**Kick-off: two-axis motorised XY stage**

Schools, teaching labs and small shops keep asking us for a ready-built XY stage. They want to carry a work plate under a fixed glue dispenser, pen or camera. They buy from our catalogue and bolt the stage to a flat metal bench plate. We expect to sell 150 a year.

What it must do:

- Bring every point of an A3 sheet (420 x 297 mm) under the fixed head, with the long side along X.
- Carry 5 kg, work plate included, anywhere in the travel. Nothing may stand above the work face, because plates will be larger than the stage's carriage.
- Run at 500 mm/s on both axes, and reach that speed within 25 mm.
- Return to a point within 0.2 mm. Y must be square to X within 0.3 mm over the sheet's short side.
- Survive running into its end stops at full speed.

What it must fit:

- Footprint 750 x 650 mm, with both motors fitted and at any position. Work face no more than 150 mm above the bench.
- Mass under 12 kg, so that one person can lift it.
- Customers have one 48 V, 4 A step-and-direction driver per axis. Controls, switches and cables are theirs.
- X is sold with its drive complete. Y is sold ready for the customer's own NEMA 23 motor: 57 mm flange, 38.1 mm pilot, four holes on a 47.14 mm square, 8 mm shaft, 21 mm long.

Use is indoors and level, in light dust, up to four hours a day. A technician with hand tools must be able to take up slack in the drive and play in the guides without taking the drive apart.

Aim for a factory cost of 900 euros and a catalogue price near 1,800. Processes and suppliers are open.

# The design

**What the overhang does to the base**

The worst load is not the 5 kg itself but where it hangs. Y has to move 297 mm, so the payload ends up far to one side of whatever carries it. A portal, with X rails outside the sheet, would avoid that. But its rails would stand about 300 mm apart, with a long shaft or a second motor to keep them in step. I put the X guides close together in the middle and let Y overhang both ways.

With a 450 mm Y rail, the payload's centre reaches 174.5 mm from the base's centre line. On a single X rail, with guide rods 33 mm apart, that makes a couple of 49 N x 174.5 / 33 = 259 N. Two X modules 100 mm apart bring it down to 49 x (174.5 + 50) / 100 = 110 N on the near carriage, and 49 x (174.5 - 50) / 100 = 61 N of lift on the far one. With the Y module's own weight and a customer's 1.1 kg motor hung 246 mm out, I estimate 160 N down and 75 N up. So the guides must hold upwards as well as down. A wider pitch would lower both figures. At 100 mm, though, the housings stand 55 mm apart, and one 45 mm coupling joins the shafts with no extra shaft between.

All three modules share one rail section. That is 1.55 m per stage, or 232 m a year from one die, and one set of housings, pulleys and carriages. This is the first choice that the cost aim makes.

**Belt, pulley and one motor**

A screw of 10 mm lead would have to turn at 3,000 rpm for 500 mm/s, where a stepper has little torque left. A 3 mm pitch toothed belt on a 25-tooth pulley moves 75 mm a turn, so the motor runs at 400 rpm. A 20-tooth pulley would give more thrust, but its tooth roots lie at 7.9 mm radius, and the keyway for a 12 mm shaft reaches 7.8 mm: almost no metal would be left between them.

I allow 1 N m at 400 rpm and 1.6 N m at low speed from a 2 N m stepper. That gives 2,000π / 75 = 84 N of thrust per N m, so 84 N at speed and 134 N at peak. Reaching 500 mm/s in 25 mm takes 5 m/s². The X load is about 10 kg (payload 5, Y module and carriages 4, customer's motor 1), so it needs 50 N. The other 34 N is for friction and the turning pieces.

Two X motors would need two drivers, and the customer has one per axis. One motor therefore turns a shaft that runs right through its housing, and a disc coupling takes the drive on to the twin. A second link joins the return shafts. The motor lies beside the end housing, within the Y module's overhang, and only its socket adds to the footprint, by 1 mm.

The belt is 20 mm wide with steel cords, tensioned to 150 N a strand. On Y one belt takes all the thrust, so its end sees 150 + 134 = 284 N. The pulley shaft sees at most 284 + 150 = 434 N between bearings 32 mm apart: 434 x 15.5 x 16.5 / 32 = 3,470 N mm. On the 9.5 mm core that the key seat leaves, that is 41 MPa. Tripled for the seat's notch it is 123 MPa, against some 250 MPa that C45 bears in lasting rotating bending. Each 6900 bearing carries about 220 N against a catalogue rating near 2.7 kN.

**Rail, rods and carriage**

The rail is 45 x 41 mm in 6063 with 1.5 mm walls. The belt runs in a trough on top and returns through the hollow, which keeps the stack low and covers the return strand. Two hardened 8 mm rods sit in the rail's upper flanks, and the lips are rolled over them. Four grooved rollers on each carriage run on the rods and hold it sideways, down and up. Profiled rail guides would be stiffer, but they want a machined seat along each rail, and the cost aim is against that. Two rollers turn on eccentric studs with 0.4 mm of throw, to take out the play.

The carriage is 102 mm long. With 7 mm buffers at both ends, a 550 mm rail leaves 434 mm of travel and the 450 mm rail 334 mm. The carriage's top stands at 57 mm over the rail's underside, because a NEMA 23 flange on the pulley's axis reaches 55.5 mm.

**Keeping shafts in line and axes square**

A single-disc coupling takes hardly any offset; I allow 0.02 mm. That will do for a motor, which its coupling centres, but not for two modules that a customer bolts down. So the links are double-disc couplings, with 13 mm between the discs: 0.15 mm of offset tilts each disc by 0.66°, and I allow 1°. To keep that offset for the bench plate, the rods stand 5 mm out of the rail and dowel each end housing, one in a hole and one in a slot. The two base rails are cut as a pair. The bearings sit in turned caps, which pilot in 28 mm bores cut in line in one set-up. A 27 mm pulley flange passes that bore, so the shaft, pulley and bearings go in as a finished unit from the side.

Two 10 mm cross plates join Y to the base carriages. Each has a tenon below, in the carriage's sunk band, and one above at right angles, in the groove under the Y rail. Each tenon has 0.08 mm of play and is pushed against one flank as the screws are tightened. The plates' noses butt together and set the 100 mm pitch.

A common base plate, 550 x 200 x 10 mm in aluminium, would hold the modules parallel but adds 3 kg. I use four separate feet and let the customer's bench plate do that work.

**How the pieces are made**

At 900 end housings a year I mill from block: a casting would still need its bores and faces cut. Feet, plates, brackets and belt clamps are milled too. Carriages are sawn from their own extrusion and then milled. That die serves only 46 m a year, which I accept because it forms the tunnel and the clamp's guide grooves. Pulleys are cut from toothed bar. Only the ABS end covers and the TPU buffers are moulded, in plain two-plate tools. Motor, couplings, bearings, rollers, belts and screws are bought, and so is the hardened bar that the rods are cut from.

**Building and servicing it**

Rods go into the rails first, then feet or cross plates with their nuts, carriages, housings and spindles. The belt is threaded with the carriage rolled aside, its ends are clamped over eight teeth each, and two M3 screws per end jack the clamps inward. Each screw carries 142 N, or 28 MPa. On X there is 2.5 mm of take-up left at each end. The base modules are then paired, Y is set on, and the link couplings are tightened. The motor's coupling is tightened before the motor's screws, so that it centres the motor.

There are no cables on the stage. The X motor has a socket, and the customer's switches bolt to the T-slots under the rails.

**Check against the brief**

- A3 travel: met, 434 x 334 mm between the buffers.
- 5 kg anywhere, with lift on one carriage: the grooved rollers hold both ways; stiffness and roller life to be tested.
- Clear work face: met; the customer's Y motor stays 1.5 mm below it, if its lead outlet doesn't point up, which the instructions must say.
- 500 mm/s within 25 mm: met on paper for X, 50 N against 84 N; friction to be tested. Y moves under 6 kg, so it needs at most 30 N, or 0.36 N m at 400 rpm, plus friction and the turning pieces, from the customer's motor.
- 0.2 mm return: to be tested. A full step is 75 / 200 = 0.375 mm, so it relies on microstepping, and nothing reports a lost step.
- Squareness of 0.3 mm: to be tested; it depends on pushing the tenons to one side.
- End stops: 10 kg at 0.5 m/s is 1.25 J. Four buffers share it, but with the payload at the end of Y the nearer two take most of it. Y brings about 0.75 J to two buffers. Both are to be tested.
- Footprint of 750 x 650 mm: met, 673 x 572 mm as sold. A 76 mm long Y motor reaches past one end at full X travel, which makes about 705 mm.
- Work face height: met, 132 mm of the 150 mm allowed.
- Mass under 12 kg: met by estimate. I budgeted 8.4 kg; the pieces add up to about 9.5 kg, and 10.6 kg with a Y motor.
- One driver per axis and the NEMA 23 face: met.
- Dust and four hours a day: felts wipe the rods and the rollers are sealed, but the 6900 bearings are open and must become sealed 6900-2RS, of the same size, and rods and upper belts are bare; to be tested.
- Service: met. Belts are tensioned from the carriage ends. The base eccentrics lie under the cross plates, so Y must come off first, by eight screws; belts and couplings stay as set.
- Cost: not costed. One rail section, one X motor and few moulds serve it, but quotes for all pieces and the assembly time must be added up against the 900 euros before release.

The weakest point is the pairing of the base modules: the flatness of the customer's plate sets their heights, and a school will bolt the stage down, not clock its shafts. Single-disc links would need each pair of shafts within 0.02 mm on that plate, so I accept the higher cost of double-disc ones. They leave 5 mm to each housing, and the shafts end 17 mm apart, clear of the couplings' middle pieces. We clock each pair to 0.02 mm before the links are clamped. Any foil that this takes is glued under its foot, so that it goes with the stage.

For the plate, the instructions ask for a straightedge across the places of the two feet at each end, and foil under a foot where a 0.05 mm feeler goes in. A foot's bench screws are 57 mm apart, and the inner ones 21.5 mm from the coupling's middle, so at the feet the plate shifts one shaft line against the other in height by at most 0.05 x (1 + 2 x 21.5 / 57) = 0.09 mm. The feet lie 242 mm from the rail's middle and the shafts 303.5 mm, so opposite errors at the two ends make 0.09 x 303.5 / 242 = 0.11 mm at the shafts. With the 0.02 mm left from clocking, that makes 0.13 mm. Of the 0.15 mm, it leaves √(0.15² - 0.13²) = 0.07 mm lengthwise. The driven module is bolted down first, and the twin once the slide has been run from end to end. Whether the twin then lies within that 0.07 mm is still to be tested.

design.py (build123d, millimetres) builds the pieces and their assembly, and ends with product, the parts list, where each made piece names the folder of its shop programs. Its other words: bodies: what moves as one, the first standing still; joins: how the copies of a body hold; joints: a tree, each at 0 in the pose drawn; stops: copies that meet at the end of a range; couples: gears, screws, belts and cables; cables: drawn only; order: each copy with the way it comes from, and how far; show: about six seconds of the product at work; stands: false if it is held, hung or bolted down; mounted: what a wall, door or bench holds; carries: the load of its use; yearly: how many are made in a year; spec: the ratings, loads, sizes and flows of such a product; drives: what moves each axis; tools: tool points with their payload; tolerances: datums, sizes and fits that matter, by piece. Part 1 of 2:

FILE: design.py
"""XY cross stage of three roller-guided belt modules, size 45: two coupled modules as X, one across them as Y."""
import math

from build123d import *


# ---- Stage. A module's own frame: x along its rail, z = 0 the rail's underside.
BASE_L, CROSS_L = 550, 450
BASE_PITCH = 100
X_AT, Y_AT = -10.5, -15  # each carriage, from the middle of its rail
CROSS_SHIFT = -7.5  # the cross rail's middle, from the middle of the base
PAYLOAD_KG = 5

# ---- Threads and edges
PITCH = {3: 0.5, 4: 0.7, 5: 0.8, 6: 1.0}
CLEAR = {3: 3.4, 4: 4.5, 5: 5.5}
CAP_HEAD = {3: (5.5, 2.5), 4: (7, 3), 5: (8.5, 4)}  # ISO 4762: head, key
SINK = 2.24  # ISO 10642 head, in diameters
EDGE = 0.5
LEAD_IN = 0.3

# ---- Rail and guide rods
RAIL_W, RAIL_H = 45, 41
HEAD_W, LEDGE_Z = 35.6, 28
FLANK_GROOVE = (24, 26.3, 1.5)  # from, to, depth
TROUGH_W, TROUGH_KNEE = 23.6, 37.2
TROUGH_FLOOR_W, TROUGH_Z = 19.6, 34.8
RAIL_WALL = 1.5
SLOT_Y, SLOT_MOUTH, SLOT_W, SLOT_LIP, SLOT_H = 15, 5.6, 8.6, 2, 8  # T-slots underneath
PORTS = [(y, z) for z in (9, 30) for y in (-7, 7)]  # M4 screw ports
PORT_BOSS_D, PORT_THREAD, PORT_BLEND = 7.4, 11.5, 0.8
PORT_MOUTH, PORT_WAYS, PORT_LIP_R = 60, (30, 150, -60, -120), 0.4  # each port opens into the hollow, so that the die has one mandrel
TRACK_W, TRACK_DEPTH = 16, 2  # the groove underneath that takes the tenons of feet and cross plates
ROD_D, ROD_Y, ROD_Z = 8, 16.5, 34.5
ROD_PLAY, LIP_BEAD_R = 0.3, 0.6  # as extruded: the seat is wide, and a bead on each lip is rolled onto the rod
ROD_OUT = 5  # the rods' ends are the dowels of the housings

# ---- Belt and pulleys: HTD 3M, 25 teeth, 75 mm a turn
BELT_PITCH, BELT_W, BELT_BACK, BELT_CORD = 3, 20, 1.2, 0.38
TOOTH_H, TOOTH_W = 1.15, 1.8
GROOVE_H, GROOVE_R, TIP_R = 1.25, 0.95, 0.22
TEETH = 25
LEAD = TEETH * BELT_PITCH
PULLEY_R = LEAD / (2 * math.pi) - BELT_CORD
BELT_TEETH = {BASE_L: 425, CROSS_L: 358}  # as cut from the roll, for each length of rail
PULLEY_W, PULLEY_L, PULLEY_BORE = 21, 24, 12
FLANGE_D, FLANGE_BORE, FLANGE_T, FLANGE_TIGHT = 27, 19, 1.2, 0.05
FLANGE_BEVEL = (1.8, 0.4)
KEY_W, KEY_L, KEY_SEAT, KEYWAY_TO = 4, 14, 2.5, 7.8  # DIN 6885 A 4 x 4

# ---- Spindles: shaft, pulley and two 6900 bearings. The bearing on +z seats in its cap, and a wave washer presses the other
BEARING_BORE, BEARING_D, BEARING_W, BEARING_RING_D = 10, 22, 6, 13.8
WAVE_WASHER, WAVE_FREE = (18, 21.6, 1), 2  # bore, outside, fitted height; free height
SPINDLE_END = 19.5  # the floor of each cap's seat
SHOULDERS = {1: SPINDLE_END - BEARING_W, -1: SPINDLE_END - WAVE_WASHER[2] - BEARING_W}
SHAFT_D = PULLEY_BORE - 0.02  # retaining compound fills this play and the key's
COLLAR_D, COLLAR_L = 15, 1
JOURNAL_D, STUB_D = BEARING_BORE + 0.01, BEARING_BORE - 0.01
FLUSH_END, LINK_END, STUB_END = 22, 41.5, 48  # linked shafts end short of their coupling's middle piece

# ---- End housing: x = 0 at the rail's end, +x outward
HOUSING_L, HOUSING_H = 53, 53
AXLE_X, AXLE_Z = 28.5, 27
HOUSING_WALL = 7
POCKET_W, POCKET_Z, POCKET_R = 25, (4, 48.5), 6.5
BELT_SLOT, BELT_SLOT_Z = (24, 5), (AXLE_Z - 11.8, AXLE_Z + 11.8)
HOUSING_BORE = FLANGE_D + 1  # a finished spindle slides through it
ROD_HOLES, ROD_HOLE_D, ROD_HOLE_DEPTH = [(-ROD_Y, ROD_Z), (ROD_Y, ROD_Z)], ROD_D + 0.02, ROD_OUT + 0.8
ROD_SLOT_RUN = 0.8  # one rod locates the housing, and the other clocks it in a slot
CORNER_Y, CORNER_Z = 17.5, 22
COVER_HOLES = [(y, AXLE_Z + z) for z in (CORNER_Z, -CORNER_Z) for y in (-CORNER_Y, CORNER_Y)]
COVER_THREAD = 7
BUFFER_HOLES, BUFFER_HOLE_D, BUFFER_HOLE_DEPTH = COVER_HOLES[:2], 4, 7
MOUNT = 30  # square of four M4 for a motor bracket
MOUNT_HOLES = [(i * MOUNT / 2, j * MOUNT / 2) for i, j in ((1, 1), (-1, 1), (-1, -1), (1, -1))]

# ---- Bearing cap: a flush cup that carries the bearing and pilots in the housing's bore. Three screws stand on its seam.
CAP_D, CAP_T, CAP_BORE, CAP_PLAY = 36, 3, 18, 0.2
CAP_BED = CAP_T + 0.1  # a bracket seats on the housing, not on the cap
CAP_Y = RAIL_W / 2 - CAP_BED
CUP_D, CUP_L = HOUSING_BORE - 0.02, 7
CAP_ANGLES = (-18, 90, 198)
CAP_HOLES = [(CAP_D / 2 * math.cos(math.radians(a)), CAP_D / 2 * math.sin(math.radians(a))) for a in CAP_ANGLES]
CAP_SINK_D = 4 * SINK + 2 * (CAP_BED - CAP_T + 0.1)  # the housing's half of each countersink lies 0.1 deeper, so that the heads clamp the cap

# ---- Ribbed end cover: x = 0 at its seat
COVER_T, BOW, BOW_H, DRAFT = 2, 6, 36, 1
TONGUE_L, TONGUE_W, TONGUE_R, TONGUE_SINK, TONGUE_PLAY = 39, 24.4, 2, 1.7, 0.2
PANEL_TOP, PANEL_X, PANEL_KNEE, PANEL_FOOT = 53.9, 7, 47.5, 31
RIBS, RIB_PITCH, RIB_R, RIB_H, RIB_END = 6, 3.8, 1.9, 0.9, 1.5
LABEL, LABEL_DEPTH = (22, 6), 0.6
NICK, NICK_Z, NICK_X = (1.4, 2.4), 21.4, 5.1  # the grooves between the ribs run out under the label's recess

# ---- Buffer
BUFFER_D, BUFFER_L, BUFFER_R = 8, 7, 2.8
BUFFER_STEM_D, BUFFER_STEM_L, BUFFER_BARB_D = BUFFER_HOLE_D + 0.3, 6, BUFFER_HOLE_D + 0.6

# ---- Carriage
CAR_L, CAR_W, CAR_R = 102, 88, 4
CAR_Z0, CAR_Z1 = 30, 57  # the tool face stands 1.5 over the motor's flange
TUNNEL_W, TUNNEL_KNEE, TUNNEL_TOP_W, TUNNEL_Z = 42.4, 38, 37, 50
BAND_W, BAND_Z = 40, 55  # the sunk band takes a cross plate's tenon
FLUTES, FLUTE_DEPTH = (10.5, 12.5, 14.5, 16.5), 0.3
WINDOW = (26, 8, 2.2)
TOOL_X, TOOL_Y, TOOL_THREAD = (43.5, 11), 36, 11.5
CORNER_HOLES = [(i * TOOL_X[0], j * TOOL_Y) for j in (-1, 1) for i in (j, -j)]
TOOL_HOLES = CORNER_HOLES + [(i * TOOL_X[1], j * TOOL_Y) for j in (1, -1) for i in (-j, j)]

# ---- Rollers on studs. The two on +y are eccentric: from above, a key turns and holds each while a box spanner locks its nut
ROLLER_BORE, ROLLER_D, ROLLER_W, ROLLER_ROOT_D, ROLLER_RING_D = 6, 22, 10, 19, 11
ROLLER_X, ROLLER_Y = 27, ROD_Y + (ROD_D + ROLLER_ROOT_D) / 2
ROLLERS = [(i * ROLLER_X, j * ROLLER_Y) for j in (-1, 1) for i in (-1, 1)]
ROLLER_Z = ROD_Z - ROLLER_W / 2
SPACER = (6.1, 12, 1.5)  # ground, so that the four grooves lie in one plane
NEST_D, NEST_Z = ROLLER_D + 2, ROLLER_Z + ROLLER_W + SPACER[2]
STUD_AF, STUD_HEAD, STUD_L, STUD_THREAD, STUD_D = 10, 3.5, 27, 16.5, ROLLER_BORE - 0.02
THROW, ECCENTRIC_HEAD, ECCENTRIC_JOURNAL = 0.4, (10.5, 2.5), 11.2
ECCENTRIC_HOLE, ECCENTRIC_THREAD, ECCENTRIC_KEY = 5, 9, 2.5
ECCENTRIC_D, ECCENTRIC_PILOT = ECCENTRIC_HOLE - 0.02, (2.55, 3)  # the broach's pilot: across, deep
LOCK_WELL_D, LOCK_Z = 13, 48
LOCK_WASHER, LOCK_NUT = (5.3, 10, 1), (8, 4.7, 7.5, 6.2)  # ISO 7089 M5; ISO 7040 M5: flats, their height, collar, whole height
WIPER_X, WIPER_T, WIPER_Y, WIPER_Z = 45, 6, (18.5, 26), 39
WIPER_PRESS = 0.8  # the felt is squeezed so much by its nest, and by the rod
WIPER_NEST_W = WIPER_T - WIPER_PRESS

# ---- Belt ends: a toothed cradle and a clamp grip each end. Two screws, threaded in the carriage end, jack them inward and carry the belt's pull.
END_L, END_W, END_Z, END_R = 13, TUNNEL_TOP_W - 1, RAIL_H + 0.6, 3.5
END_TOP = TUNNEL_Z + 1  # the carriage end slides in against this step in the deck
END_SEAT = (2 * END_L, END_W + 0.6, END_R)
END_NOTCH = (6, 23, 2.2)
END_SCREW_X, END_SCREW_Y, END_WELL_D, END_WELL_Z = 43, 13, 8.5, 52.8
TENSION_Y, TENSION_Z, TENSION_L = 6.5, 46, 16
PRETENSION = 150  # newtons in each strand
GUIDE_W, GUIDE_H, GUIDE_PLAY = 41.4, 3.3, 0.3  # grooves in the carriage keep the belt from tipping the clamp
CLAMP_L, WING_L, WING_R, WING_LEAD, WING_ROOT = 25, 29, 1.5, 1, (12, 16)
CLAMP_W, CLAMP_WING, CLAMP_TOP = GUIDE_W - 2 * GUIDE_PLAY, GUIDE_H - GUIDE_PLAY, TUNNEL_Z - GUIDE_PLAY
GRIP_TEETH, GRIP_INSIDE, GRIP_W, GRIP_Z, GRIP_BEVEL, GRIP_WINGS = 8, BELT_W + 0.3, 22.7, 35.8, 1.6, 36
GRIP_TOP = CLAMP_TOP - CLAMP_WING  # cradle and clamp close metal to metal: the teeth hold by their form
GRIP_HOLES = [(0, -14), (0, 14)]
LAND_Z = AXLE_Z + PULLEY_R
BELT_Z = LAND_Z + BELT_BACK

# ---- Feet, cross plates and slot nuts
FOOT_L, FOOT_W, FOOT_T, FOOT_R = 66, 70, 8, 5
FOOT_X = (BASE_L - FOOT_L) / 2  # flush with the rail's end
TENON_H, TENON_R, TENON_PLAY, TENON_BACK = 1.7, 3, 0.08, 3  # a tenon is pushed against one flank as its screws are tightened
FOOT_TENON_L = FOOT_L - 2 * TENON_BACK
BENCH_HOLES = [(i * 25, j * 28.5) for j in (-1, 1) for i in (j, -j)]
WELL_D, WELL_FLOOR = 9.5, 2.7  # counterbores for M5
NUT_L, NUT_W, NUT_T, NUT_PITCH = 52, 8, 5, 40
NUT_HOLES = [(i * NUT_PITCH / 2, j * SLOT_Y) for j in (-1, 1) for i in (j, -j)]
PLATE_T, PLATE_WELL = 10, 5.5
TAB_L, TAB_T, TAB_R, TAB_ROOT_R = 24, 8, 3, 3.5
NOSE_W, NOSE_R = 20, 2  # the two plates' noses meet under the cross rail and set their pitch
PLATE_NUT_X = 34
PLATE_L = BASE_PITCH / 2 + CAR_W / 2 + TAB_L
PLATE_MIDDLE = (PLATE_L - BASE_PITCH) / 2
TRACK_TENON_L, BAND_TENON_L = PLATE_L - 2 * TENON_BACK, CAR_L - 1  # crosswise to each other, they hold Y square to X
PLATE_POCKETS, PLATE_SKIN = [(56, 20, 0, -33), (56, 20, 0, 33), (46, 40, -17, 0)], 3.5  # length, width, x, y
FOOT_POCKET, RELIEF_R = (24, 56), 6.5

# ---- Motor bracket, with a NEMA 23 face
MOTOR_W, MOTOR_PILOT, MOTOR_SQUARE = 57, 38.1, 47.14
MOTOR_HOLES = [(i * MOTOR_SQUARE / 2, j * MOTOR_SQUARE / 2) for i, j in ((1, 1), (-1, 1), (-1, -1), (1, -1))]
BRACKET_L, BRACKET_BASE, BRACKET_FLANGE, BRACKET_WALL = 54, 7, 6, 5
BRACKET_BASE_H, BRACKET_WALL_H, BRACKET_R, BRACKET_CORNER = 52, 42, 3.5, 2
BRACKET_BORE, KEY_NOTCH = MOTOR_PILOT + 0.05, 9
SPIGOT_D, SPIGOT_L, SPIGOT_BORE = CAP_BORE - 0.02, 2.6, 13  # pilots in the cap, whose bore is turned with the bearing's seat

# ---- Motor and disc couplings
MOTOR_L, MOTOR_BELL, MOTOR_FLANGE, MOTOR_FLAT = 76, 10, 5, 38
MOTOR_SHAFT_D, MOTOR_SHAFT_L, MOTOR_PILOT_L, ROTOR_D = 8, 21, 1.6, 35
SOCKET = (5, 16, 9)  # the lead outlet
HUB_D, HUB_L, HUB_GAP = 34, 14.25, 3.5
LINK_SPACER = (14, HUB_D, 9.5)  # the middle piece of a link coupling, between its two discs
HUB_SLIT, HUB_BACK, HUB_SCREW_R, HUB_SCREW_Z, HUB_SCREW_SEAT, HUB_BOLT_R = 1, 4, 10.5, 9.7, 4, 12

UP, DOWN = (Align.CENTER, Align.CENTER, Align.MIN), (Align.CENTER, Align.CENTER, Align.MAX)
SLOPE = math.tan(math.radians(DRAFT))


# ---- Outlines, as corners (u, v) or (u, v, radius)
def mirrored(half):
    return half + [(-u, *rest) for u, *rest in reversed(half)]


def oblong(length, width, radius, u=0, v=0):
    return [(u + i * length / 2, v + j * width / 2, radius) for i, j in ((-1, -1), (1, -1), (1, 1), (-1, 1))]


def outline(corners, plane=Plane.XY):
    """A face with those corners, each rounded by its radius."""
    points = [c[:2] for c in corners]
    if sum(a[0] * b[1] - a[1] * b[0] for a, b in zip(points, points[1:] + points[:1])) < 0:
        points.reverse()
    with BuildSketch() as sketch:
        Polygon(*points, align=None)
        for u, v, *radius in corners:
            if radius and radius[0]:
                fillet(sketch.vertices().sort_by_distance((u, v, 0))[0], radius[0])
    return plane * sketch.sketch


def face_at(axis, at, outward=1):
    """Gives the place of a hole (u, v) in the face at that coordinate, its z pointing out of the piece."""
    plane = {"x": Plane.YZ.offset(at), "y": Plane.XZ.offset(-at), "z": Plane.XY.offset(at)}[axis]
    over = (outward < 0) != (axis == "y")
    return lambda u, v: plane.location * Pos(u, v) * Rot(180 * over, 0, 0)


def holes(face, points, d, depth, mouth=0):
    """Plain holes in the piece being built, countersunk at 90 degrees to the mouth's diameter."""
    with Locations(*(face(*p) for p in points)):
        Cylinder(d / 2, depth, align=DOWN, mode=Mode.SUBTRACT)
        if mouth:
            Cone(d / 2, mouth / 2, (mouth - d) / 2, align=DOWN, mode=Mode.SUBTRACT)


def core_depth(d, thread):
    return thread + 3 * PITCH[d]


def blind_threads(face, points, d, thread):
    holes(face, points, d, thread)
    holes(face, points, d - PITCH[d], core_depth(d, thread))


# ---- Rail
def rail_section(rolled, track=TRACK_W):
    side, head = RAIL_W / 2, HEAD_W / 2
    low, high, deep = FLANK_GROOVE
    t_slot = mirrored([(-SLOT_MOUTH / 2, 0, 0.4), (-SLOT_MOUTH / 2, SLOT_LIP, 0.4), (-SLOT_W / 2, SLOT_LIP, 0.3), (-SLOT_W / 2, SLOT_H, 0.8)])
    skin = [(track / 2, TRACK_DEPTH), (track / 2, 0), *((SLOT_Y + y, z, r) for y, z, r in t_slot), (side, 0, 3), (side, low, 1),
            (side - deep, low, 0.4), (side - deep, high, 0.4), (side, high, 0.5), (side, LEDGE_Z, 1), (head, LEDGE_Z, 0.6), (head, RAIL_H, 1.5),
            (TROUGH_W / 2, RAIL_H, 0.6), (TROUGH_W / 2, TROUGH_KNEE, 1), (TROUGH_FLOOR_W / 2, TROUGH_Z, 1)]
    slot_wall, slot_roof = SLOT_Y - SLOT_W / 2 - RAIL_WALL, SLOT_H + RAIL_WALL
    under_rod = ROD_Z - ROD_D / 2 - RAIL_WALL
    hollow = [(slot_wall, TRACK_DEPTH + RAIL_WALL, 1), (slot_wall, slot_roof), (side - RAIL_WALL, slot_roof, 1), (side - RAIL_WALL, low - RAIL_WALL - deep, 1),
              (side - deep - RAIL_WALL, low - RAIL_WALL, 1), (side - deep - RAIL_WALL, LEDGE_Z - RAIL_WALL, 1), (head - RAIL_WALL, LEDGE_Z - RAIL_WALL, 1.5),
              (head - RAIL_WALL, under_rod, 0.8), (PORTS[-1][0], under_rod), (PORTS[-1][0], TROUGH_Z - RAIL_WALL)]
    boss, core = PORT_BOSS_D / 2, (4 - PITCH[4]) / 2
    with BuildSketch() as port:
        Circle(boss)
        Circle(core, mode=Mode.SUBTRACT)
        flare = boss * math.tan(math.radians(PORT_MOUTH / 2))
        Polygon((0, 0), (boss, -flare), (PORT_BOSS_D, 0), (boss, flare), align=None, mode=Mode.SUBTRACT)
        fillet(port.vertices(), PORT_LIP_R)
    with BuildSketch() as section:
        add(outline(mirrored(skin)))
        add(outline(mirrored(hollow)), mode=Mode.SUBTRACT)  # the belt's way back
        with Locations(*PORTS):
            Circle((boss + core) / 2, mode=Mode.SUBTRACT)
        ports = [Pos(*p) * Rot(0, 0, way) * port.sketch for p, way in zip(PORTS, PORT_WAYS)]
        add(ports)
        lips = [v for p in ports for v in p.vertices()]
        on_boss = [v for v in section.vertices() if any(abs(math.dist((v.X, v.Y), p) - boss) < 0.001 for p in PORTS)]
        fillet([v for v in on_boss if min(math.dist(tuple(v), tuple(lip)) for lip in lips) > 0.001], PORT_BLEND)
        play = 0 if rolled else ROD_PLAY
        if not rolled:
            with Locations((0, ROD_Z)), GridLocations(HEAD_W, ROD_D + play + LIP_BEAD_R, 2, 2):
                Circle(LIP_BEAD_R)
        with Locations((0, ROD_Z)), GridLocations(2 * ROD_Y + play, 0, 2, 1):
            Circle((ROD_D + play) / 2, mode=Mode.SUBTRACT)
    return section.sketch


def rail(length, rolled=True):
    with BuildPart() as piece:
        extrude(Plane.YZ * rail_section(rolled), length / 2, both=True)
        for way in (-1, 1):
            holes(face_at("x", way * length / 2, way), PORTS, 4, PORT_THREAD)
    return piece.part


def make_base_rail():
    return rail(BASE_L)


def make_cross_rail():
    return rail(CROSS_L)


def rod(rail_length):
    with BuildPart() as piece:
        Cylinder(ROD_D / 2, rail_length + 2 * ROD_OUT)
        chamfer(piece.edges().filter_by(GeomType.CIRCLE), EDGE)
    return piece.part


def make_base_rod():
    return rod(BASE_L)


def make_cross_rod():
    return rod(CROSS_L)


# ---- End housing, with its caps, cover and buffers
HOUSING_POCKET = oblong(POCKET_W, POCKET_Z[1] - POCKET_Z[0], POCKET_R, v=sum(POCKET_Z) / 2)
TONGUE_BED = oblong(TONGUE_L + TONGUE_PLAY + 8, TONGUE_W + 2 * TONGUE_PLAY, TONGUE_R + TONGUE_PLAY, u=HOUSING_L + 4 - (TONGUE_L + TONGUE_PLAY) / 2)


def about_axle(points):
    return [(AXLE_X + u, AXLE_Z + v) for u, v in points]


def make_end_housing():
    inner, outer = face_at("x", 0, -1), face_at("x", HOUSING_L)
    with BuildPart() as piece:
        Box(HOUSING_L, RAIL_W, HOUSING_H, align=(Align.MIN, Align.CENTER, Align.MIN))
        chamfer(piece.edges().filter_by(Axis.Y, reverse=True), EDGE)
        extrude(outline(HOUSING_POCKET, Plane.YZ.offset(HOUSING_WALL)), HOUSING_L, mode=Mode.SUBTRACT)
        extrude(outline(TONGUE_BED, Plane.XY.offset(HOUSING_H)), -TONGUE_SINK - TONGUE_PLAY, mode=Mode.SUBTRACT)
        for way in (-1, 1):
            side, bed = face_at("y", way * RAIL_W / 2, way), face_at("y", way * CAP_Y, way)
            holes(side, [(AXLE_X, AXLE_Z)], CAP_D, CAP_BED)
            holes(bed, [(AXLE_X, AXLE_Z)], HOUSING_BORE, RAIL_W / 2, HOUSING_BORE + 2 * LEAD_IN)
            holes(side, about_axle(CAP_HOLES), 4, RAIL_W / 2, CAP_SINK_D)
            holes(side, about_axle(MOUNT_HOLES), 4, RAIL_W / 2)
        with BuildSketch(Plane.YZ):
            with Locations(*((0, z) for z in BELT_SLOT_Z)):
                SlotOverall(*BELT_SLOT)
        extrude(amount=HOUSING_WALL, mode=Mode.SUBTRACT)
        holes(inner, PORTS, CLEAR[4], HOUSING_WALL)
        holes(inner, ROD_HOLES[:1], ROD_HOLE_D, ROD_HOLE_DEPTH, ROD_HOLE_D + 2 * LEAD_IN)
        with BuildSketch(Plane.YZ):
            with Locations(ROD_HOLES[1]):
                SlotCenterToCenter(ROD_SLOT_RUN, ROD_HOLE_D)
        extrude(amount=ROD_HOLE_DEPTH, mode=Mode.SUBTRACT)
        chamfer(piece.edges(Select.LAST).group_by(Axis.X)[0], LEAD_IN)
        holes(inner, BUFFER_HOLES, BUFFER_HOLE_D, BUFFER_HOLE_DEPTH, BUFFER_HOLE_D + 2 * LEAD_IN)
        blind_threads(outer, COVER_HOLES, 3, COVER_THREAD)
    return piece.part


CAP_OUTSIDE = [(CUP_D / 2 - EDGE, -CUP_L), (CUP_D / 2, EDGE - CUP_L), (CUP_D / 2, 0), ((CAP_D - CAP_PLAY) / 2, 0), ((CAP_D - CAP_PLAY) / 2, CAP_T)]
CAP_SEAT = CUP_L + SPINDLE_END - CAP_Y


def make_bearing_cap():
    with BuildPart() as piece:
        revolve(outline([(0, -CUP_L), *CAP_OUTSIDE, (0, CAP_T)], Plane.XZ))
        holes(face_at("z", -CUP_L, -1), [(0, 0)], BEARING_D, CAP_SEAT, BEARING_D + 2 * EDGE)  # seat of a 6900 bearing
        holes(face_at("z", CAP_T), [(0, 0)], CAP_BORE, CAP_T, CAP_BORE + 2 * LEAD_IN)
        holes(face_at("z", CAP_T), CAP_HOLES, CLEAR[4], CAP_T, 4 * SINK)
    return piece.part


def drafted_plan(width, back=0):
    """Seen from above: widest at the cover's seat, and narrowing from it both ways."""
    reach = PANEL_X + 2 * RIB_H
    half = [(reach, width / 2 - reach * SLOPE), (0, width / 2)] + [(-back, width / 2 - back * SLOPE, TONGUE_R)] * bool(back)
    return outline(half + [(x, -y, *r) for x, y, *r in reversed(half)])


def cover_bow(wall=0):
    with BuildPart() as bow:
        with BuildSketch(Plane.XZ):
            with BuildLine():
                low, high = (COVER_T - wall, AXLE_Z - BOW_H / 2), (COVER_T - wall, AXLE_Z + BOW_H / 2)
                ThreePointArc(low, (BOW - wall, AXLE_Z), high)
                if wall:
                    Line(high, low)
                else:
                    Polyline(high, (COVER_T, HOUSING_H - COVER_T * SLOPE), (0, HOUSING_H), (0, 0), (COVER_T, COVER_T * SLOPE), low)
            make_face()
        extrude(amount=RAIL_W, both=True)
        extrude(drafted_plan(RAIL_W - 2 * wall), 2 * HOUSING_H, mode=Mode.INTERSECT)
    return bow.part


def cover_room():
    """The hollow behind the cover's bow and panel"""
    deep, foot = PANEL_X - COVER_T, PANEL_FOOT + COVER_T
    with BuildPart() as room:
        extrude(outline([(0, foot), (deep, foot + deep * SLOPE), (deep, PANEL_KNEE - COVER_T / 2), (0, PANEL_TOP - 1.4 * COVER_T)], Plane.XZ), RAIL_W, both=True)
        extrude(drafted_plan(TONGUE_W - 2 * COVER_T), 2 * HOUSING_H, mode=Mode.INTERSECT)
        fillet([e for e in room.edges() if e.bounding_box().max.X > 0.01], COVER_T / 2)
        add(cover_bow(COVER_T))
    return room.part


def make_end_cover():
    under, drop = HOUSING_H - TONGUE_SINK, TONGUE_L * SLOPE
    panel = [(-TONGUE_L, under + drop), (0, under), (0, PANEL_FOOT), (PANEL_X, PANEL_FOOT + PANEL_X * SLOPE), (PANEL_X, PANEL_KNEE), (0, PANEL_TOP), (-TONGUE_L, PANEL_TOP - drop)]
    with BuildPart() as rib:
        with BuildLine(Plane.XZ) as ridge:
            Polyline((RIB_END - TONGUE_L, PANEL_TOP - (TONGUE_L - RIB_END) * SLOPE), (0, PANEL_TOP), (PANEL_X, PANEL_KNEE), (PANEL_X, PANEL_FOOT + RIB_END))
        with BuildSketch(Plane(ridge.line @ 0, x_dir=(0, 1, 0), z_dir=ridge.line % 0)):
            with Locations((0, RIB_H - RIB_R)):
                Circle(RIB_R)
            split(bisect_by=Plane.ZX.offset(-EDGE))
        sweep(transition=Transition.RIGHT)
    with BuildPart() as piece:
        extrude(outline(panel, Plane.XZ), RAIL_W, both=True)
        extrude(drafted_plan(TONGUE_W, TONGUE_L), 2 * HOUSING_H, mode=Mode.INTERSECT)
        with GridLocations(0, RIB_PITCH, 1, RIBS):
            add(rib.part)
        add(cover_bow())
        add(cover_room(), mode=Mode.SUBTRACT)
        extrude(outline(oblong(*LABEL, 1, v=AXLE_Z), Plane.YZ.offset(BOW - LABEL_DEPTH)), 2 * LABEL_DEPTH, mode=Mode.SUBTRACT)
        with BuildSketch(Plane.YZ.offset(NICK_X)):
            with Locations((0, NICK_Z)), GridLocations(RIB_PITCH, 0, RIBS + 1, 1):
                RectangleRounded(*NICK, EDGE)
        extrude(amount=BOW - NICK_X, mode=Mode.SUBTRACT)
        holes(face_at("x", COVER_T), COVER_HOLES, CLEAR[3] + 0.2, COVER_T)
    return piece.part


def make_buffer():
    stem = BUFFER_STEM_D / 2
    tip = stem - BUFFER_STEM_L * SLOPE / 2
    with BuildPart() as piece:
        revolve(outline([(0, -BUFFER_STEM_L), (tip - EDGE, -BUFFER_STEM_L), (BUFFER_BARB_D / 2, 1.5 - BUFFER_STEM_L), (tip, 1.8 - BUFFER_STEM_L),
                         (stem, 0), (BUFFER_D / 2, 0), (BUFFER_D / 2 - BUFFER_L * SLOPE, BUFFER_L, BUFFER_R), (0, BUFFER_L)], Plane.XZ))
    return piece.part


# ---- Pulleys, shafts and belts
def pulley_section():
    with BuildSketch() as section:
        Circle(PULLEY_R)
        with PolarLocations(PULLEY_R, TEETH, start_angle=180):
            SlotOverall(2 * GROOVE_H, 2 * GROOVE_R, mode=Mode.SUBTRACT)
        fillet([v for v in section.vertices() if math.hypot(v.X, v.Y) > PULLEY_R - 0.01], TIP_R)
    return section.sketch


def make_pulley():
    with BuildPart() as piece:
        Cylinder((FLANGE_BORE + FLANGE_TIGHT) / 2, PULLEY_L)
        chamfer(piece.edges().filter_by(GeomType.CIRCLE), LEAD_IN)
        extrude(pulley_section(), PULLEY_W / 2, both=True)
        for way in (-1, 1):
            holes(face_at("z", way * PULLEY_L / 2, way), [(0, 0)], PULLEY_BORE, PULLEY_L, PULLEY_BORE + 2 * LEAD_IN)
        Box(KEYWAY_TO, KEY_W, PULLEY_L, align=(Align.MIN, Align.CENTER, Align.CENTER), mode=Mode.SUBTRACT)
    return piece.part


def make_pulley_flange():
    bore, rim = FLANGE_BORE / 2, FLANGE_D / 2
    with BuildPart() as piece:
        revolve(outline([(bore, 0), (rim - FLANGE_BEVEL[0], 0), (rim, FLANGE_BEVEL[1]), (rim, FLANGE_T), (bore, FLANGE_T)], Plane.XZ))
    return piece.part


def shaft_end(way, end):
    """(radius, distance from the middle) from one end of a pulley shaft in to its body. The end on +z has the pulley's collar."""
    body, journal, shoulder = SHAFT_D / 2, JOURNAL_D / 2, SHOULDERS[way]
    side = [(STUB_D / 2 - EDGE, end), (STUB_D / 2, end - EDGE), (STUB_D / 2, shoulder + BEARING_W + EDGE), (journal, shoulder + BEARING_W), (journal, shoulder)]
    if way < 0:
        return side + [(body - LEAD_IN, shoulder), (body, shoulder - LEAD_IN)]
    seat = PULLEY_L / 2
    return side + [(body, shoulder), (body, seat + COLLAR_L), (COLLAR_D / 2, seat + COLLAR_L), (COLLAR_D / 2, seat), (body, seat)]


def shaft(top, bottom):
    side = shaft_end(1, top) + [(r, -z) for r, z in reversed(shaft_end(-1, bottom))]
    with BuildPart() as piece:
        revolve(outline([(0, side[0][1]), *side, (0, side[-1][1])], Plane.XZ))
        with BuildSketch(Plane.YZ.offset(PULLEY_BORE / 2 - KEY_SEAT)):
            SlotOverall(KEY_L, KEY_W, rotation=90)
        extrude(amount=KEY_W, mode=Mode.SUBTRACT)
    return piece.part


def make_through_shaft():
    return shaft(LINK_END, STUB_END)


def make_stub_shaft():
    return shaft(LINK_END, FLUSH_END)


def make_cross_shaft():
    return shaft(STUB_END, FLUSH_END)


def make_idler_shaft():
    return shaft(FLUSH_END, FLUSH_END)


def make_key():
    with BuildPart() as piece:
        with BuildSketch(Plane.YZ):
            SlotOverall(KEY_L, KEY_W, rotation=90)
        extrude(amount=KEY_W)
    return piece.part


def ring(bore, outside, width, edge=0):
    with BuildPart() as piece:
        Cylinder(outside / 2, width, align=UP)
        Cylinder(bore / 2, width, align=UP, mode=Mode.SUBTRACT)
        if edge:
            chamfer(piece.edges().filter_by(GeomType.CIRCLE), edge)
    return piece.part


def belt_gap(rail_length):
    """The room between the belt's two ends, under the carriage."""
    return 2 * rail_length + 4 * AXLE_X + LEAD - BELT_TEETH[rail_length] * BELT_PITCH


def last_tooth(rail_length, carriage_x):
    """How far the belt runs from the middle of its lower strand, round the pulley on +x, to its last tooth."""
    return (BELT_TEETH[rail_length] - 1) * BELT_PITCH / 2 - carriage_x


def belt(rail_length, carriage_x):
    half = rail_length / 2 + AXLE_X

    def along(run, depth=0):
        """The point that far along the belt from the middle of its lower strand, and that deep inside its land."""
        wrap = min(max(abs(run) - half, 0), LEAD / 2)
        angle, radius = 2 * math.pi * wrap / LEAD, PULLEY_R - depth
        return math.copysign(1, run) * (half - abs(abs(run) - half - wrap) + radius * math.sin(angle)), -radius * math.cos(angle)

    runs = [last_tooth(rail_length, carriage_x) - k * BELT_PITCH for k in reversed(range(BELT_TEETH[rail_length]))]
    teeth = [(along(run - TOOTH_W / 2), along(run, TOOTH_H), along(run + TOOTH_W / 2)) for run in runs]
    inside = Wire([edge for tooth, after in zip(teeth, teeth[1:] + teeth[:1]) for edge in (Edge.make_three_point_arc(*tooth), Edge.make_line(tooth[2], after[0]))])
    with BuildSketch() as back:
        SlotCenterToCenter(2 * half, 2 * (PULLEY_R + BELT_BACK))
    with BuildPart() as piece:
        extrude(Plane.XZ.offset(-BELT_W / 2) * Face(back.wire(), [inside]), BELT_W, dir=Plane.XZ.z_dir)
        with Locations((carriage_x, 0, 0)):
            Box(belt_gap(rail_length), 2 * BELT_W, 2 * PULLEY_R, align=UP, mode=Mode.SUBTRACT)
    return piece.part


# ---- Carriage
def carriage_section(band=BAND_W):
    flutes = [c for y in reversed(FLUTES) for c in ((y + 2 * FLUTE_DEPTH, BAND_Z), (y, BAND_Z - FLUTE_DEPTH), (y - 2 * FLUTE_DEPTH, BAND_Z))]
    guide = [(GUIDE_W / 2, TUNNEL_Z, 0.3), (GUIDE_W / 2, TUNNEL_Z - GUIDE_H, 0.3), (TUNNEL_TOP_W / 2, TUNNEL_Z - GUIDE_H, 0.3)]
    return outline(mirrored([*guide, (TUNNEL_TOP_W / 2, RAIL_H + 1), (TUNNEL_W / 2, TUNNEL_KNEE), (TUNNEL_W / 2, CAR_Z0, EDGE),
                             (CAR_W / 2, CAR_Z0, EDGE), (CAR_W / 2, CAR_Z1, EDGE), (band / 2, CAR_Z1), (band / 2, BAND_Z), *flutes]))


END_SCREWS = [(i * END_SCREW_X, j * END_SCREW_Y) for i in (-1, 1) for j in (i, -i)]
WIPERS = [(i * WIPER_X, j) for j in (-1, 1) for i in (-1, 1)]


def make_carriage():
    top, under = face_at("z", CAR_Z1), face_at("z", CAR_Z0, -1)
    height = CAR_Z1 - CAR_Z0
    with BuildPart() as piece:
        extrude(Plane.YZ * carriage_section(), CAR_L / 2, both=True)
        extrude(outline(oblong(CAR_L, CAR_W, CAR_R)), CAR_Z1, mode=Mode.INTERSECT)
        extrude(outline(oblong(*WINDOW)), CAR_Z1, mode=Mode.SUBTRACT)
        for way in (-1, 1):
            extrude(outline(oblong(*END_SEAT, u=way * CAR_L / 2)), END_TOP, mode=Mode.SUBTRACT)
        blind_threads(top, TOOL_HOLES, 5, TOOL_THREAD)
        holes(top, END_SCREWS, CLEAR[4], height)
        holes(top, END_SCREWS, END_WELL_D, CAR_Z1 - END_WELL_Z)
        holes(under, ROLLERS, NEST_D, NEST_Z - CAR_Z0)
        holes(top, ROLLERS[:2], 6, height, 6 + 2 * EDGE)
        holes(top, ROLLERS[2:], ECCENTRIC_HOLE, height)
        holes(top, ROLLERS[2:], LOCK_WELL_D, CAR_Z1 - LOCK_Z)
        with BuildSketch(Plane.XY.offset(CAR_Z0)):
            with GridLocations(2 * WIPER_X, 0, 2, 1):
                SlotCenterToCenter(2 * WIPER_Y[1], WIPER_NEST_W, rotation=90)
        extrude(amount=WIPER_Z - CAR_Z0, mode=Mode.SUBTRACT)
    return piece.part


def make_roller():
    with BuildPart() as piece:
        add(ring(ROLLER_RING_D, ROLLER_D, ROLLER_W, LEAD_IN))
        with Locations((0, 0, ROLLER_W / 2)):
            Torus(ROLLER_ROOT_D / 2 + 0.505 * ROD_D, 0.505 * ROD_D, mode=Mode.SUBTRACT)
        for face in (face_at("z", 0, -1), face_at("z", ROLLER_W)):
            holes(face, [(0, 0)], ROLLER_ROOT_D - 2, EDGE)  # the seals lie back
    return piece.part


def make_roller_stud():
    plain = STUD_L - STUD_THREAD
    with BuildPart() as piece:
        revolve(outline([(0, 0), (STUD_D / 2, 0), (STUD_D / 2, plain), (3, plain), (3, STUD_L - 0.7), (2.3, STUD_L), (0, STUD_L)], Plane.XZ))
        with BuildSketch():
            RegularPolygon(STUD_AF / 2, 6, major_radius=False)
        extrude(amount=-STUD_HEAD)
    return piece.part


def make_eccentric_stud():
    """The roller's journal lies on z, and the shank that turns in the carriage beside it."""
    plain = STUD_L - ECCENTRIC_THREAD
    with BuildPart() as shank_end:
        revolve(outline([(0, 0), (ECCENTRIC_D / 2, 0), (ECCENTRIC_D / 2, plain), (2.5, plain), (2.5, STUD_L - EDGE), (2.5 - EDGE, STUD_L), (0, STUD_L)], Plane.XZ))
        hex_socket(STUD_L, ECCENTRIC_KEY, ECCENTRIC_KEY)
        holes(face_at("z", STUD_L), [(0, 0)], *ECCENTRIC_PILOT)
    with BuildPart() as piece:
        Cylinder(STUD_D / 2, ECCENTRIC_JOURNAL, align=UP)
        Cylinder(ECCENTRIC_HEAD[0] / 2, ECCENTRIC_HEAD[1], align=DOWN)
        with Locations((-THROW, 0, 0)):
            add(shank_end.part)
    return piece.part


def make_lock_nut():
    flats, hexagon, collar, height = LOCK_NUT
    with BuildPart() as piece:
        Cylinder(collar / 2, height, align=UP)
        fillet(piece.edges().group_by(Axis.Z)[-1], 0.8)
        with BuildSketch():
            RegularPolygon(flats / 2, 6, major_radius=False)
        extrude(amount=hexagon)
        holes(face_at("z", height), [(0, 0)], 5, height)
    return piece.part


def make_wiper():
    with BuildPart() as piece:
        with BuildSketch():
            with Locations((WIPER_Y[0] - ROD_Y, 0)):
                Rectangle(WIPER_Y[1] - WIPER_Y[0], 2 * (WIPER_Z - ROD_Z), align=(Align.MIN, Align.CENTER))
            with Locations((-WIPER_PRESS, 0)):
                Circle(ROD_D / 2, mode=Mode.SUBTRACT)
        extrude(amount=WIPER_T / 2, both=True)
    return piece.part


END_OUTLINE = [(-END_L, -END_W / 2, END_R), (0, -END_W / 2), (0, -END_NOTCH[1] / 2), (-END_NOTCH[0], -END_NOTCH[1] / 2, END_NOTCH[2]),
               (-END_NOTCH[0], END_NOTCH[1] / 2, END_NOTCH[2]), (0, END_NOTCH[1] / 2), (0, END_W / 2), (-END_L, END_W / 2, END_R)]
END_THREADS = [(END_SCREW_X - CAR_L / 2, y) for y in (-END_SCREW_Y, END_SCREW_Y)]
TENSION_HOLES = [(-TENSION_Y, TENSION_Z), (TENSION_Y, TENSION_Z)]
END_BORES = [(y, z - END_Z) for y, z in TENSION_HOLES]


def make_carriage_end():
    with BuildPart() as piece:
        extrude(outline(END_OUTLINE), END_TOP - END_Z)
        holes(face_at("z", 0, -1), END_THREADS, 4, END_TOP - END_Z)
        holes(face_at("x", 0), END_BORES, 3, END_L)
    return piece.part


WING_OUTLINE = mirrored([(WING_L / 2, -CLAMP_W / 2, WING_R), (WING_L / 2, -WING_ROOT[1]), (CLAMP_L / 2, -WING_ROOT[0], RELIEF_R),
                         (CLAMP_L / 2, WING_ROOT[0], RELIEF_R), (WING_L / 2, WING_ROOT[1]), (WING_L / 2, CLAMP_W / 2, WING_R)])
GRIP_GROOVES = [((k - (GRIP_TEETH - 1) / 2) * BELT_PITCH, LAND_Z - GROOVE_H + GROOVE_R) for k in range(GRIP_TEETH)]


def slab(width, low, high, mode=Mode.ADD):
    with Locations((0, 0, low)):
        Box(CLAMP_L, width, high - low, align=UP, mode=mode)


def make_belt_clamp():
    """Alike at both ends, so that it fits either way round."""
    tip = WING_L / 2
    with BuildPart() as piece:
        extrude(outline(WING_OUTLINE, Plane.XY.offset(GRIP_TOP)), CLAMP_WING)
        lead_in = mirrored([(tip - WING_LEAD, GRIP_TOP), (tip - WING_LEAD + CLAMP_WING, CLAMP_TOP)])
        extrude(outline(lead_in, Plane.XZ), CLAMP_W, both=True, mode=Mode.INTERSECT)
        slab(BELT_W, BELT_Z, GRIP_TOP)
        holes(face_at("z", CLAMP_TOP), GRIP_HOLES, CLEAR[4], CLAMP_WING, 4 * SINK)
    return piece.part


def make_toothed_cradle():
    with BuildPart() as piece:
        slab(GRIP_W, GRIP_Z, GRIP_TOP)
        chamfer(piece.edges().filter_by(Axis.X).group_by(Axis.Z)[0], GRIP_BEVEL)
        slab(GRIP_WINGS, END_Z, GRIP_TOP)
        holes(face_at("y", GRIP_W / 2), GRIP_GROOVES, 2 * GROOVE_R, GRIP_W)
        slab(GRIP_INSIDE, LAND_Z, GRIP_TOP, Mode.SUBTRACT)
        holes(face_at("z", GRIP_TOP), GRIP_HOLES, 4, GRIP_TOP - END_Z)
    return piece.part


# ---- Feet, cross plates, slot nuts
def tenon(groove, length, plane):
    """A tenon for a groove of that width: it stands on the plane, along its x."""
    with BuildPart() as piece:
        extrude(outline(oblong(length, groove - TENON_PLAY, TENON_R)), TENON_H)
        chamfer(piece.edges().group_by(Axis.Z)[-1], LEAD_IN)
    return plane * piece.part


def make_foot():
    with BuildPart() as piece:
        extrude(outline(oblong(FOOT_L, FOOT_W, FOOT_R)), FOOT_T)
        chamfer(piece.edges().filter_by(Plane.XY), EDGE)
        add(tenon(TRACK_W, FOOT_TENON_L, Plane.XY.offset(FOOT_T)))
        for face, points in ((face_at("z", FOOT_T), BENCH_HOLES), (face_at("z", 0, -1), NUT_HOLES)):
            holes(face, points, CLEAR[5], FOOT_T)
            holes(face, points, WELL_D, FOOT_T - WELL_FLOOR)
        extrude(outline(oblong(*FOOT_POCKET, RELIEF_R)), FOOT_T - PLATE_SKIN, mode=Mode.SUBTRACT)
    return piece.part


PLATE_OUTLINE = [(v, u, r) for u, v, r in mirrored([(-NOSE_W / 2, -BASE_PITCH / 2, NOSE_R), (-NOSE_W / 2, -CAR_W / 2, TAB_ROOT_R),
                                                    (-CAR_L / 2, -CAR_W / 2, CAR_R), (-CAR_L / 2, CAR_W / 2, CAR_R),
                                                    (-RAIL_W / 2, CAR_W / 2, TAB_ROOT_R), (-RAIL_W / 2, CAR_W / 2 + TAB_L, TAB_R)])]
PLATE_CORNERS = [(y, x) for x, y in CORNER_HOLES]
PLATE_NUT_HOLES = [(PLATE_NUT_X + x, y) for x, y in NUT_HOLES]


def make_cross_plate():
    with BuildPart() as piece:
        extrude(outline(PLATE_OUTLINE), PLATE_T)
        chamfer(piece.edges().group_by(Axis.Z)[-1], EDGE)
        with Locations((CAR_W / 2, 0, 0)):
            Box(TAB_L, CAR_L, PLATE_T - TAB_T, align=(Align.MIN, Align.CENTER, Align.MIN), mode=Mode.SUBTRACT)
        add(tenon(TRACK_W, TRACK_TENON_L, Plane((PLATE_MIDDLE, 0, PLATE_T))))
        add(tenon(BAND_W, BAND_TENON_L, Plane.YX))
        holes(face_at("z", PLATE_T), PLATE_CORNERS + PLATE_NUT_HOLES, CLEAR[5], PLATE_T)
        holes(face_at("z", PLATE_T), PLATE_CORNERS, WELL_D, PLATE_WELL)
        holes(face_at("z", -TENON_H, -1), PLATE_NUT_HOLES, WELL_D, TENON_H + PLATE_T - WELL_FLOOR)
        for length, width, x, y in PLATE_POCKETS:
            extrude(outline(oblong(length, width, RELIEF_R, x, y)), PLATE_T - PLATE_SKIN, both=True, mode=Mode.SUBTRACT)
    return piece.part


NUT_THREADS = [(-NUT_PITCH / 2, 0), (NUT_PITCH / 2, 0)]


def make_slot_nut():
    with BuildPart() as piece:
        Box(NUT_L, NUT_W, NUT_T, align=UP)
        holes(face_at("z", NUT_T), NUT_THREADS, 5, NUT_T)
    return piece.part


# ---- Motor bracket: z along the shaft, y up
BRACKET_OPEN = BRACKET_L - BRACKET_BASE - BRACKET_FLANGE
BRACKET_WINDOW = oblong(MOTOR_W - 2 * BRACKET_WALL, BRACKET_OPEN, BRACKET_R, v=BRACKET_BASE + BRACKET_OPEN / 2)


def make_motor_bracket():
    with BuildPart() as piece:
        extrude(outline(oblong(MOTOR_W, BRACKET_BASE_H, BRACKET_CORNER)), BRACKET_BASE)
        Box(MOTOR_W, BRACKET_WALL_H, BRACKET_L, align=UP)
        extrude(outline(oblong(MOTOR_W, MOTOR_W, BRACKET_CORNER), Plane.XY.offset(BRACKET_L)), -BRACKET_FLANGE)
        extrude(outline(BRACKET_WINDOW, Plane.XZ), MOTOR_W, both=True, mode=Mode.SUBTRACT)
        Cylinder(SPIGOT_D / 2, SPIGOT_L, align=DOWN)
        chamfer(piece.edges().group_by(Axis.Z)[0], LEAD_IN)
        holes(face_at("z", BRACKET_BASE), [(0, 0)], SPIGOT_BORE, BRACKET_BASE + SPIGOT_L)
        holes(face_at("z", BRACKET_BASE), MOUNT_HOLES, CLEAR[4], BRACKET_BASE)
        holes(face_at("z", BRACKET_L), [(0, 0)], BRACKET_BORE, BRACKET_FLANGE, BRACKET_BORE + 2 * LEAD_IN)  # NEMA 23 pilot
        holes(face_at("z", BRACKET_L), MOTOR_HOLES, 4, BRACKET_FLANGE)
        with BuildSketch(Plane.XY.offset(BRACKET_L)):  # the key's way to the four screws behind
            for angle in (45, 135):
                SlotCenterToCenter(MOUNT * math.sqrt(2), KEY_NOTCH, rotation=angle)
        extrude(amount=-BRACKET_FLANGE, mode=Mode.SUBTRACT)
    return piece.part


# ---- Bought: motor, couplings, screws
def motor_slice(top, length, bore):
    side, flat = MOTOR_W / 2, MOTOR_FLAT / 2
    half = [(flat, -side, 1), (flat, -flat, 4.5), (side, -flat, 1), (side, flat, 1), (flat, flat, 4.5), (flat, side, 1)]
    with BuildPart() as piece:
        extrude(outline(mirrored(half), Plane.XY.offset(top)), -length)
        holes(face_at("z", top), [(0, 0)], bore, length)
    return piece.part


def make_motor_front():
    with BuildPart() as piece:
        add(motor_slice(0, MOTOR_BELL, MOTOR_SHAFT_D))
        extrude(outline(oblong(MOTOR_W, MOTOR_W, 3.5)), -MOTOR_FLANGE)
        Cylinder(MOTOR_PILOT / 2, MOTOR_PILOT_L, align=UP)
        holes(face_at("z", MOTOR_PILOT_L), [(0, 0)], MOTOR_SHAFT_D + 0.06, MOTOR_L)
        holes(face_at("z", 0), MOTOR_HOLES, 5, MOTOR_FLANGE)
    return piece.part


def make_motor_rotor():
    with BuildPart() as piece:
        with Locations((0, 0, MOTOR_SHAFT_L)):
            Cylinder(MOTOR_SHAFT_D / 2, MOTOR_SHAFT_L + MOTOR_L - 1, align=DOWN)
        chamfer(piece.edges().filter_by(GeomType.CIRCLE), EDGE)
        with Locations((0, 0, -MOTOR_L / 2)):
            Cylinder(ROTOR_D / 2, MOTOR_L - 2 * MOTOR_BELL - 1)
    return piece.part


def make_motor_socket():
    """Four pins at 3 mm in a keyed shroud: A+, A-, B+, B-."""
    deep, wide, high = SOCKET
    with BuildPart() as piece:
        extrude(outline(oblong(wide, high, 1), Plane.YZ), deep)
        with BuildSketch(Plane.YZ.offset(deep)):
            Rectangle(wide - 2.5, high - 4)
            with Locations((0, high / 2 - 2)):
                Rectangle(3, 2)
            with GridLocations(3, 0, 4, 1):
                Rectangle(1, 1, mode=Mode.SUBTRACT)
        extrude(amount=1 - deep, mode=Mode.SUBTRACT)
    return piece.part


HUB_SCREW = Pos(HUB_SCREW_SEAT, HUB_SCREW_R, HUB_SCREW_Z) * Rot(0, 90, 0)


def coupling_hub(bore):
    with BuildPart() as piece:
        add(ring(bore, HUB_D, HUB_L, EDGE))
        with Locations((0, 0, HUB_BACK)):
            Box(HUB_SLIT, HUB_D, HUB_L, align=(Align.CENTER, Align.MIN, Align.MIN), mode=Mode.SUBTRACT)
            Box(HUB_D, HUB_D, HUB_SLIT, align=(Align.CENTER, Align.MIN, Align.MIN), mode=Mode.SUBTRACT)
        across, screw = face_at("x", HUB_D / 2), [(HUB_SCREW_R, HUB_SCREW_Z)]
        holes(across, screw, 4, HUB_D)
        holes(across, screw, CLEAR[4], HUB_D / 2)
        holes(across, screw, CAP_HEAD[4][0] + 0.5, HUB_D / 2 - HUB_SCREW_SEAT)
        holes(face_at("z", HUB_L), [(-HUB_BOLT_R, 0), (HUB_BOLT_R, 0)], 6, HUB_L - 1)
    return piece.part


def make_coupling_disc():
    with BuildPart() as piece:
        Cylinder(HUB_D / 2 - 1, 0.6)
        Cylinder(7, 0.6, mode=Mode.SUBTRACT)
        with PolarLocations(HUB_BOLT_R, 4, start_angle=45):
            Cylinder(3.5, HUB_GAP)
    return piece.part


def hex_socket(top, across, depth):
    with BuildSketch(Plane.XY.offset(top)) as sketch:
        RegularPolygon(across / 2, 6, major_radius=False)
    extrude(sketch.sketch, -depth, mode=Mode.SUBTRACT)


def shank(d, length):
    return [(0, -length), (0.38 * d, -length), (d / 2, 0.12 * d - length)]


def cap_screw(d, length):
    head, key = CAP_HEAD[d]
    with BuildPart() as piece:
        revolve(outline([*shank(d, length), (d / 2, 0), (head / 2, 0), (head / 2, 0.9 * d), (0.45 * head, d), (0, d)], Plane.XZ))
        hex_socket(d, key, 0.55 * d)
    return piece.part


def sunk_screw(d, length, key):
    with BuildPart() as piece:
        revolve(outline([*shank(d, length), (d / 2, (1 - SINK) * d / 2), (SINK * d / 2, 0), (0, 0)], Plane.XZ))
        hex_socket(0, key, 0.44 * d)
    return piece.part


def button_screw(d, length, key):
    with BuildPart() as piece:
        revolve(outline([*shank(d, length), (d / 2, 0), (0.95 * d, 0), (0.95 * d, 0.1 * d), (0.6 * d, 0.55 * d, d / 2), (0, 0.55 * d)], Plane.XZ))
        hex_socket(0.55 * d, key, 0.33 * d)
    return piece.part


# ---- Places. The modules, in this order: driven base, its twin, cross.
LENGTHS = (BASE_L, BASE_L, CROSS_L)
TRAVELS = (X_AT, X_AT, Y_AT)
CROSS_Z = FOOT_T + CAR_Z1 + PLATE_T
MODULES = [Pos(0, BASE_PITCH / 2, FOOT_T), Pos(0, -BASE_PITCH / 2, FOOT_T), Pos(X_AT, CROSS_SHIFT, CROSS_Z) * Rot(0, 0, -90)]
TURN = {-1: Rot(0, 0, 180), 1: Rot(0, 0, 0)}
CARRIAGES = [m * Pos(x, 0, 0) * TURN[way] for m, x, way in zip(MODULES, TRAVELS, (1, -1, 1))]  # the base's eccentrics face outward

CARRIAGE_ENDS = [m * Pos(x, 0, 0) * TURN[way] for m, x in zip(MODULES, TRAVELS) for way in (-1, 1)]
ENDS = [m * TURN[way] * Pos(length / 2, 0, 0) for m, length in zip(MODULES, LENGTHS) for way in (-1, 1)]
STUB_SIDES = (1, -1, -1, 1, 1, 1)  # the side of each housing on which its shaft stands out


def axle(end, side, spin=0):
    """The middle of a housing's pulley: z out through that side, y up."""
    return ENDS[end] * Pos(AXLE_X, 0, AXLE_Z) * Rot(0, spin, 0) * TURN[-side] * Rot(90, 0, 0)


def in_mesh(end, side):
    """The turn of a pulley at which its grooves take the belt's teeth."""
    length, carriage_x = LENGTHS[end // 2], TRAVELS[end // 2] * (1 if end % 2 else -1)
    return 180 - 90 * side - 360 / LEAD * ((last_tooth(length, carriage_x) - length / 2 - AXLE_X) % BELT_PITCH)


SHAFTS = [axle(k, side, in_mesh(k, side)) for k, side in enumerate(STUB_SIDES)]
SIDES = [axle(k, way * side) for k, side in enumerate(STUB_SIDES) for way in (-1, 1)]  # of each housing: the wave washer's, then the collar's
BEARINGS = [s * Pos(0, 0, SHOULDERS[way]) for s, way in zip(SIDES, (-1, 1) * len(ENDS))]
CLAMPS = [c * Pos((belt_gap(LENGTHS[k // 2]) + GRIP_TEETH * BELT_PITCH) / 2, 0, 0) for k, c in enumerate(CARRIAGE_ENDS)]
STUDS = [c * Pos(x + THROW * (y > 0), y, ROLLER_Z) for c in CARRIAGES for x, y in ROLLERS]
LOCKS = [c * Pos(*p, LOCK_Z) for c in CARRIAGES for p in ROLLERS[2:]]
FEET = [m * Pos(x, 0, 0) for m in MODULES[:2] for x in (-FOOT_X, FOOT_X)]
PLATES = [c * Pos(0, 0, CAR_Z1) * Rot(0, 0, 90) for c in CARRIAGES[:2]]
NUT_SETS = FEET + [p * Pos(PLATE_NUT_X, 0, PLATE_T) for p in PLATES]
BRACKETS = [axle(0, -1) * Pos(0, 0, RAIL_W / 2), axle(4, 1) * Pos(0, 0, RAIL_W / 2)]
MOTOR = BRACKETS[0] * Pos(0, 0, BRACKET_L) * Rot(180, 0, 0)
COUPLINGS = [axle(k, side) * Pos(0, 0, BASE_PITCH / 2) for k, side in ((0, 1), (1, -1), (0, -1), (4, 1))]  # two links, X motor, Y motor
NEAR_HUB, FAR_HUB = (Rot(0, angle, 0) * Pos(0, 0, HUB_GAP / 2) * Rot(0, 0, 45) for angle in (180, 0))
LINK_DISCS = [c * Pos(0, 0, way * (LINK_SPACER[2] + HUB_GAP) / 2) for c in COUPLINGS[:2] for way in (-1, 1)]
HUBS = [d * hub for d, hub in zip(LINK_DISCS, (NEAR_HUB, FAR_HUB) * 2)] + [c * hub for c in COUPLINGS[2:] for hub in (NEAR_HUB, FAR_HUB)]

if __name__ == "__main__":
    base_rail, base_rod, cross_rod, base_belt = make_base_rail(), make_base_rod(), make_cross_rod(), belt(BASE_L, X_AT)
    housing, cap, cover, buffer = make_end_housing(), make_bearing_cap(), make_end_cover(), make_buffer()
    pulley, flange, key, stub_shaft = make_pulley(), make_pulley_flange(), make_key(), make_stub_shaft()
    inner_ring, outer_ring = ring(BEARING_BORE, BEARING_RING_D, BEARING_W, LEAD_IN), ring(BEARING_RING_D, BEARING_D, BEARING_W, LEAD_IN)
    carriage, carriage_end, clamp, grip, wiper = make_carriage(), make_carriage_end(), make_belt_clamp(), make_toothed_cradle(), make_wiper()
    roller, roller_ring, spacer = make_roller(), ring(ROLLER_BORE, ROLLER_RING_D, ROLLER_W, LEAD_IN), ring(*SPACER)
    stud, eccentric, lock_washer, lock_nut = make_roller_stud(), make_eccentric_stud(), ring(*LOCK_WASHER), make_lock_nut()
    wave_washer = ring(*WAVE_WASHER)
    foot, plate, slot_nut, bracket = make_foot(), make_cross_plate(), make_slot_nut(), make_motor_bracket()
    shaft_hub, motor_hub, disc = coupling_hub(BEARING_BORE), coupling_hub(MOTOR_SHAFT_D), make_coupling_disc()
    link_spacer = ring(*LINK_SPACER, EDGE)
    m3x8, m3x16, m4x10, m4x16, m5x10, m5x12 = (cap_screw(*size) for size in ((3, 8), (3, TENSION_L), (4, 10), (4, 16), (5, 10), (5, 12)))
    sunk_m4, button_m4 = sunk_screw(4, 8, 2.5), button_screw(4, 8, 2.5)
    assembly = Compound(children=[
        *[m * base_rail for m in MODULES[:2]],  # Base rail
        MODULES[2] * make_cross_rail(),  # Cross rail-1
        *[m * Pos(0, y, z) * Rot(0, 90, 0) * base_rod for m in MODULES[:2] for y, z in ROD_HOLES],  # Base guide rod
        *[MODULES[2] * Pos(0, y, z) * Rot(0, 90, 0) * cross_rod for y, z in ROD_HOLES],  # Cross guide rod
        *[m * Pos(0, 0, AXLE_Z) * base_belt for m in MODULES[:2]],  # Base belt
        MODULES[2] * Pos(0, 0, AXLE_Z) * belt(CROSS_L, Y_AT),  # Cross belt-1
        *[e * housing for e in ENDS],  # End housing
        *[e * face_at("x", HOUSING_WALL)(*p) * m4x16 for e in ENDS for p in PORTS],  # Housing screw
        *[e * Pos(HOUSING_L, 0, 0) * cover for e in ENDS],  # End cover
        *[e * face_at("x", HOUSING_L + COVER_T)(*p) * m3x8 for e in ENDS for p in COVER_HOLES],  # Cover screw
        *[e * face_at("x", 0, -1)(*p) * buffer for e in ENDS for p in BUFFER_HOLES],  # Buffer
        *[s * Pos(0, 0, CAP_Y) * cap for s in SIDES],  # Bearing cap
        *[s * Pos(*p, CAP_Y + CAP_T) * sunk_m4 for s in SIDES for p in CAP_HOLES],  # Cap screw
        *[b * outer_ring for b in BEARINGS],  # Bearing outer ring
        *[b * inner_ring for b in BEARINGS],  # Bearing inner ring
        *[b * Pos(0, 0, BEARING_W) * wave_washer for b in BEARINGS[::2]],  # Wave washer
        SHAFTS[0] * make_through_shaft(),  # Through shaft-1
        *[s * stub_shaft for s in SHAFTS[1:4]],  # Stub shaft
        SHAFTS[4] * make_cross_shaft(),  # Cross shaft-1
        SHAFTS[5] * make_idler_shaft(),  # Idler shaft-1
        *[s * Pos(PULLEY_BORE / 2 - KEY_SEAT, 0, 0) * key for s in SHAFTS],  # Key
        *[s * pulley for s in SHAFTS],  # Pulley
        *[s * Pos(0, 0, PULLEY_W / 2) * flange for s in SIDES],  # Pulley flange
        *[c * carriage for c in CARRIAGES],  # Carriage
        *[s * roller for s in STUDS],  # Roller
